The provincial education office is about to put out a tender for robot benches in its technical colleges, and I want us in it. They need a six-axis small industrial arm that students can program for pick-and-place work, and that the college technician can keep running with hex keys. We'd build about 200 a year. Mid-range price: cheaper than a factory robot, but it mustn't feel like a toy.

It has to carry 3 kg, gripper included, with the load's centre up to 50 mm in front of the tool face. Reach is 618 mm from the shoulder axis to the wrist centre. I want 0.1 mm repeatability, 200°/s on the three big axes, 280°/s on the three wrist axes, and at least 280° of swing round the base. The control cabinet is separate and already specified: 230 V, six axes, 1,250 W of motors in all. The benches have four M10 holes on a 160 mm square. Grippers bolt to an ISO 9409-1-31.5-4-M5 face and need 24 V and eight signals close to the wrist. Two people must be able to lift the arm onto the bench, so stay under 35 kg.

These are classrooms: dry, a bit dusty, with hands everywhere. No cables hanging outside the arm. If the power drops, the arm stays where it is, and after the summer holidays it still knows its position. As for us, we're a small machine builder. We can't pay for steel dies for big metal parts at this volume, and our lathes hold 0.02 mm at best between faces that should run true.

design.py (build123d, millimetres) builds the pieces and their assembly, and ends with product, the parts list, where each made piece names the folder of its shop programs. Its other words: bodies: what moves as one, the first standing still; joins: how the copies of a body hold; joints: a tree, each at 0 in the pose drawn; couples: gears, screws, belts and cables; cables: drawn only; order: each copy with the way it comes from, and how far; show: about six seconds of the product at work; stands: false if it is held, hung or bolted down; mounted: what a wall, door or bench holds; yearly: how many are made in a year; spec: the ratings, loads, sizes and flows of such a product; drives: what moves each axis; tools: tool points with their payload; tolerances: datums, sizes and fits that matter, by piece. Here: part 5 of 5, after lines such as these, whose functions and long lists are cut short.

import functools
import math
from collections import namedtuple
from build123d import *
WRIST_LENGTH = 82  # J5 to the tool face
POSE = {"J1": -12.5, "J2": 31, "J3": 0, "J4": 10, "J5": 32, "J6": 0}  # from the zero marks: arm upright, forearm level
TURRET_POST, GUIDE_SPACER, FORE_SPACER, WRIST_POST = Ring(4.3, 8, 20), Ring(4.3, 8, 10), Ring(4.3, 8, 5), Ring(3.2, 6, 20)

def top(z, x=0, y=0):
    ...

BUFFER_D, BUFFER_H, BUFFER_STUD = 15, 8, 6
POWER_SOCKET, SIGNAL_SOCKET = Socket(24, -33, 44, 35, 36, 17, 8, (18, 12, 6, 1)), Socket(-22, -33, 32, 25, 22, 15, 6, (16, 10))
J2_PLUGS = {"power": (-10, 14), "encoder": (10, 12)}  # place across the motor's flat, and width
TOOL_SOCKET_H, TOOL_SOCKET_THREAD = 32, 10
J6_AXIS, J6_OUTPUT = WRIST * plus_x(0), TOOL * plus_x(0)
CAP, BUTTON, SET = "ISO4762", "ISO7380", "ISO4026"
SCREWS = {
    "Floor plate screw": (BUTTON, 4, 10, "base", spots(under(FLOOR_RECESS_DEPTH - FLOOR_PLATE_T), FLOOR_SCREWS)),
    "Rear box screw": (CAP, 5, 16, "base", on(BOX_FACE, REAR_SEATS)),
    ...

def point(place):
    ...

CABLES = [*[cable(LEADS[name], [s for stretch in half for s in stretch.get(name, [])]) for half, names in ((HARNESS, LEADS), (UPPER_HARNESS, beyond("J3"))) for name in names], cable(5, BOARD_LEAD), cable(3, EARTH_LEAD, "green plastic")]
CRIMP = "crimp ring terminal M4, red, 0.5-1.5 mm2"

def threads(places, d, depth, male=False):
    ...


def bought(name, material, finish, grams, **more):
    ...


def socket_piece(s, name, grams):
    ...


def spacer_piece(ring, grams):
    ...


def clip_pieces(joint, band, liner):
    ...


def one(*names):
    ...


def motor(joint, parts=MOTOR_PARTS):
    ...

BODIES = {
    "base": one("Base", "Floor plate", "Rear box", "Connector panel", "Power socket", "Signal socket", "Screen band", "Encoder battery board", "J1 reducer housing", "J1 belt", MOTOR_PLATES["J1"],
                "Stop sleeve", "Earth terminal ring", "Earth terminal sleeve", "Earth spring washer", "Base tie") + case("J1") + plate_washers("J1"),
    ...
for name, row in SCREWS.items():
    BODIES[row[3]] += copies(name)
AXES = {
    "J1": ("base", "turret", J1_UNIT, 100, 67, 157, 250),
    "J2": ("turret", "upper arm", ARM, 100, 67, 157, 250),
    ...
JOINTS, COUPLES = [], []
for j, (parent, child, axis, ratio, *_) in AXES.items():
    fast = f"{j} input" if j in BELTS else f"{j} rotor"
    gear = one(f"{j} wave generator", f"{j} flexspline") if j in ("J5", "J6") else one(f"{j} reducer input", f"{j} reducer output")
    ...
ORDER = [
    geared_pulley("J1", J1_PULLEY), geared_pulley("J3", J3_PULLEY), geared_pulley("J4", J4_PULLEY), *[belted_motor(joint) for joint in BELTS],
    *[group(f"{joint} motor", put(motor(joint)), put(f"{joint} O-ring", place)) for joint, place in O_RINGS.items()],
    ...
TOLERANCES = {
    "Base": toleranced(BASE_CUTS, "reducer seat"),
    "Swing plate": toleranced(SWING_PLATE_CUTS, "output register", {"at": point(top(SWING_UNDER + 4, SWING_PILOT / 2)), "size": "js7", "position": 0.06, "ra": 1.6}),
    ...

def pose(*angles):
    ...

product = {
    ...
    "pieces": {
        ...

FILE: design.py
        "Stop buffer stud": bought("rubber stop buffer 15 x 8 with M4 stud", "zinc steel", "zinc steel", 3, threads=threads([top(0)], 4, BUFFER_STUD, True)),
        "Stop buffer rubber": bought("rubber stop buffer 15 x 8 with M4 stud", "rubber NBR", "black rubber", 1.5),

        "Tool socket": bought("circular panel socket, 10 pins, M20 x 1.5 thread, 60 V 2 A", "brass", "nickel", 38, threads=threads([top(0)], 20, TOOL_SOCKET_THREAD, True)),
        "Power socket": socket_piece(POWER_SOCKET, "250 V 10 A", 95),
        "Signal socket": socket_piece(SIGNAL_SOCKET, "60 V 2 A", 40),
        **{f"Harness {half}": bought("in-line hybrid connector with latch, keyed, 21 crimp contacts 250 V 5 A and 31 contacts 60 V 1 A, six of them for screens", "PBT-GF30", "black plastic", 14) for half in ("socket", "plug")},
        **{f"J2 {kind} plug": bought(f"angled servo motor plug with latch, keyed, 6 contacts {rating} and screen", "PBT-GF30", "black plastic", 2) for kind, rating in (("power", "250 V 9 A"), ("encoder", "60 V 1 A"))},
        "Screen band": bought("shield termination band 3 x 0.5, stainless steel, for shells to 45", "stainless steel", "stainless steel", 1.4),
        **clip_pieces("J2", 6.6, 1.6), **clip_pieces("J3", 6, 1.4),
        "Stop sleeve": bought("polyurethane tube 15.5 x 24, 10 long, 90 Shore A", "TPU", "black rubber", 3.2),
        "Earth terminal ring": bought(CRIMP, "copper, tinned", "tin", 0.56),
        "Earth terminal sleeve": bought(CRIMP, "pvc", "red plastic", 0.08),
        "Earth spring washer": {"bought": "DIN137 M4"},
        **{f"{link} tie": bought("screw-mount cable tie for M4, 3.6 wide, 150 long, nylon, 180 N", "pa66", "natural white nylon", 0.81) for link in ("Base", "Elbow", "Forearm")},
        **{f"{link} tie": bought("cable tie 3.6 x 200, nylon, 180 N", "pa66", "natural white nylon", 0.96, flexible=True) for link in ("Turret", "Guide", "J5 motor")},
        "Wrist tie": bought("cable tie 2.5 x 100, nylon, 80 N", "pa66", "natural white nylon", 0.3, flexible=True),
        "Turret post": spacer_piece(TURRET_POST, 1.93), "Guide spacer": spacer_piece(GUIDE_SPACER, 0.96), "Forearm tie spacer": spacer_piece(FORE_SPACER, 0.48), "Wrist post": spacer_piece(WRIST_POST, 1.09),
        **{f"{use} washer": bought("large or penny washer ISO7093 M4, 12 x 1, zinc steel", "mild steel", "zinc steel", 0.77) for use in ("Plate", "Guide")},
        "Flexspline pin": bought("hardened dowel pin 3 m6 x 8, steel, ISO 8734", "steel", "ground steel", 0.44),
        "Standoff": {"bought": "STANDOFF M3x10"},
        "Dowel": {"bought": "ISO2338 6x16"},
        **{name: {"bought": f"{standard} M{d}x{length}", "finish": "zinc steel" if (standard, body) == (BUTTON, "base") else "blackened steel"} for name, (standard, d, length, body, _) in SCREWS.items()},
    },
    "bodies": BODIES,
    # Pressed bearing rings also get retaining compound, as a warm aluminium seat lets go of N7
    "joins": [
        *[one(ring, seat) + ["press"] for ring, seat in [
            ("J2 bearing outer ring", "Support cheek"), ("J3 bearing outer ring", "Elbow housing"), ("J5 bearing outer ring-1", "Wrist body"), ("J5 bearing outer ring-2", "Wrist body"),
            ("Cover bearing outer ring", "J5 input cover"), ("Journal bearing outer ring", "Wrist body"), ("Flange seal", "Seal ring"), ("J5 input seal", "J5 input cover"), ("J4 seal", "Elbow housing"), ("Stop sleeve", "J1 stop screw"),
            ("Dowel-1", "Upper arm"), ("Dowel-2", "Upper arm"), ("Dowel-3", "Swing plate"), ("Flexspline pin-1", "Wrist body"), ("Flexspline pin-2", "Wrist body"), *[(f"Standoff-{k + 1}", "Connector panel") for k in range(4)]]],
        *[one(*pair) + ["glue"] for pair in [("Scale plate", "Turret"), ("Cover bearing inner ring", "J5 pulley shaft"), ("J4 stop pad-1", "Forearm"), ("J4 stop pad-2", "Forearm")]],
        *[one(*pair) + ["tie"] for pair in [("Turret tie", "Turret post"), ("J5 motor tie", "J5 motor brake"), ("Wrist tie", "Wrist post"), ("Guide tie", "Cable guide")]],
        *[one(f"J2 {kind} plug", "J2 motor encoder") + ["snap"] for kind in J2_PLUGS],
        one("Screen band", "Power socket") + ["crimp"],
    ],
    "joints": JOINTS,
    "couples": COUPLES,
    "drives": [{"joint": j, "by": motor(j, ("stator", "rotor")), "rated": rated, "peak": peak, "speed": speed, "brake": True} for j, (*_, rated, peak, speed) in AXES.items()],
    "tools": [{"on": "Tool flange-1", "at": point(J6_OUTPUT * top(WRIST_LENGTH)), "payload_kg": 3}],
    "cables": CABLES,
    "order": ORDER,
    "tolerances": TOLERANCES,
    "show": [
        {"move": pose(-75, -25, -5, 0, -60, 0), "seconds": 1.2},
        {"move": pose(-75, -48, -2, 0, -40, 90), "seconds": 0.7},
        {"move": pose(-20, -5, 15, 60, -70, 200), "seconds": 1},
        {"move": pose(95, -25, -5, -90, 60, -180), "seconds": 1.4},
        {"move": pose(95, -50, 5, 0, -45, -220), "seconds": 0.8},
        {"move": {joint: 0 for joint in POSE}, "seconds": 1.4},
    ],
    "stands": False,
    "mounted": ["Base-1"],
    "spec": {"grams": 25000, "volts": 230, "watts": 1250, "mates": [["Tool flange-1", "PCD 31.5"], ["Base-1", "holes 160"]]},
}
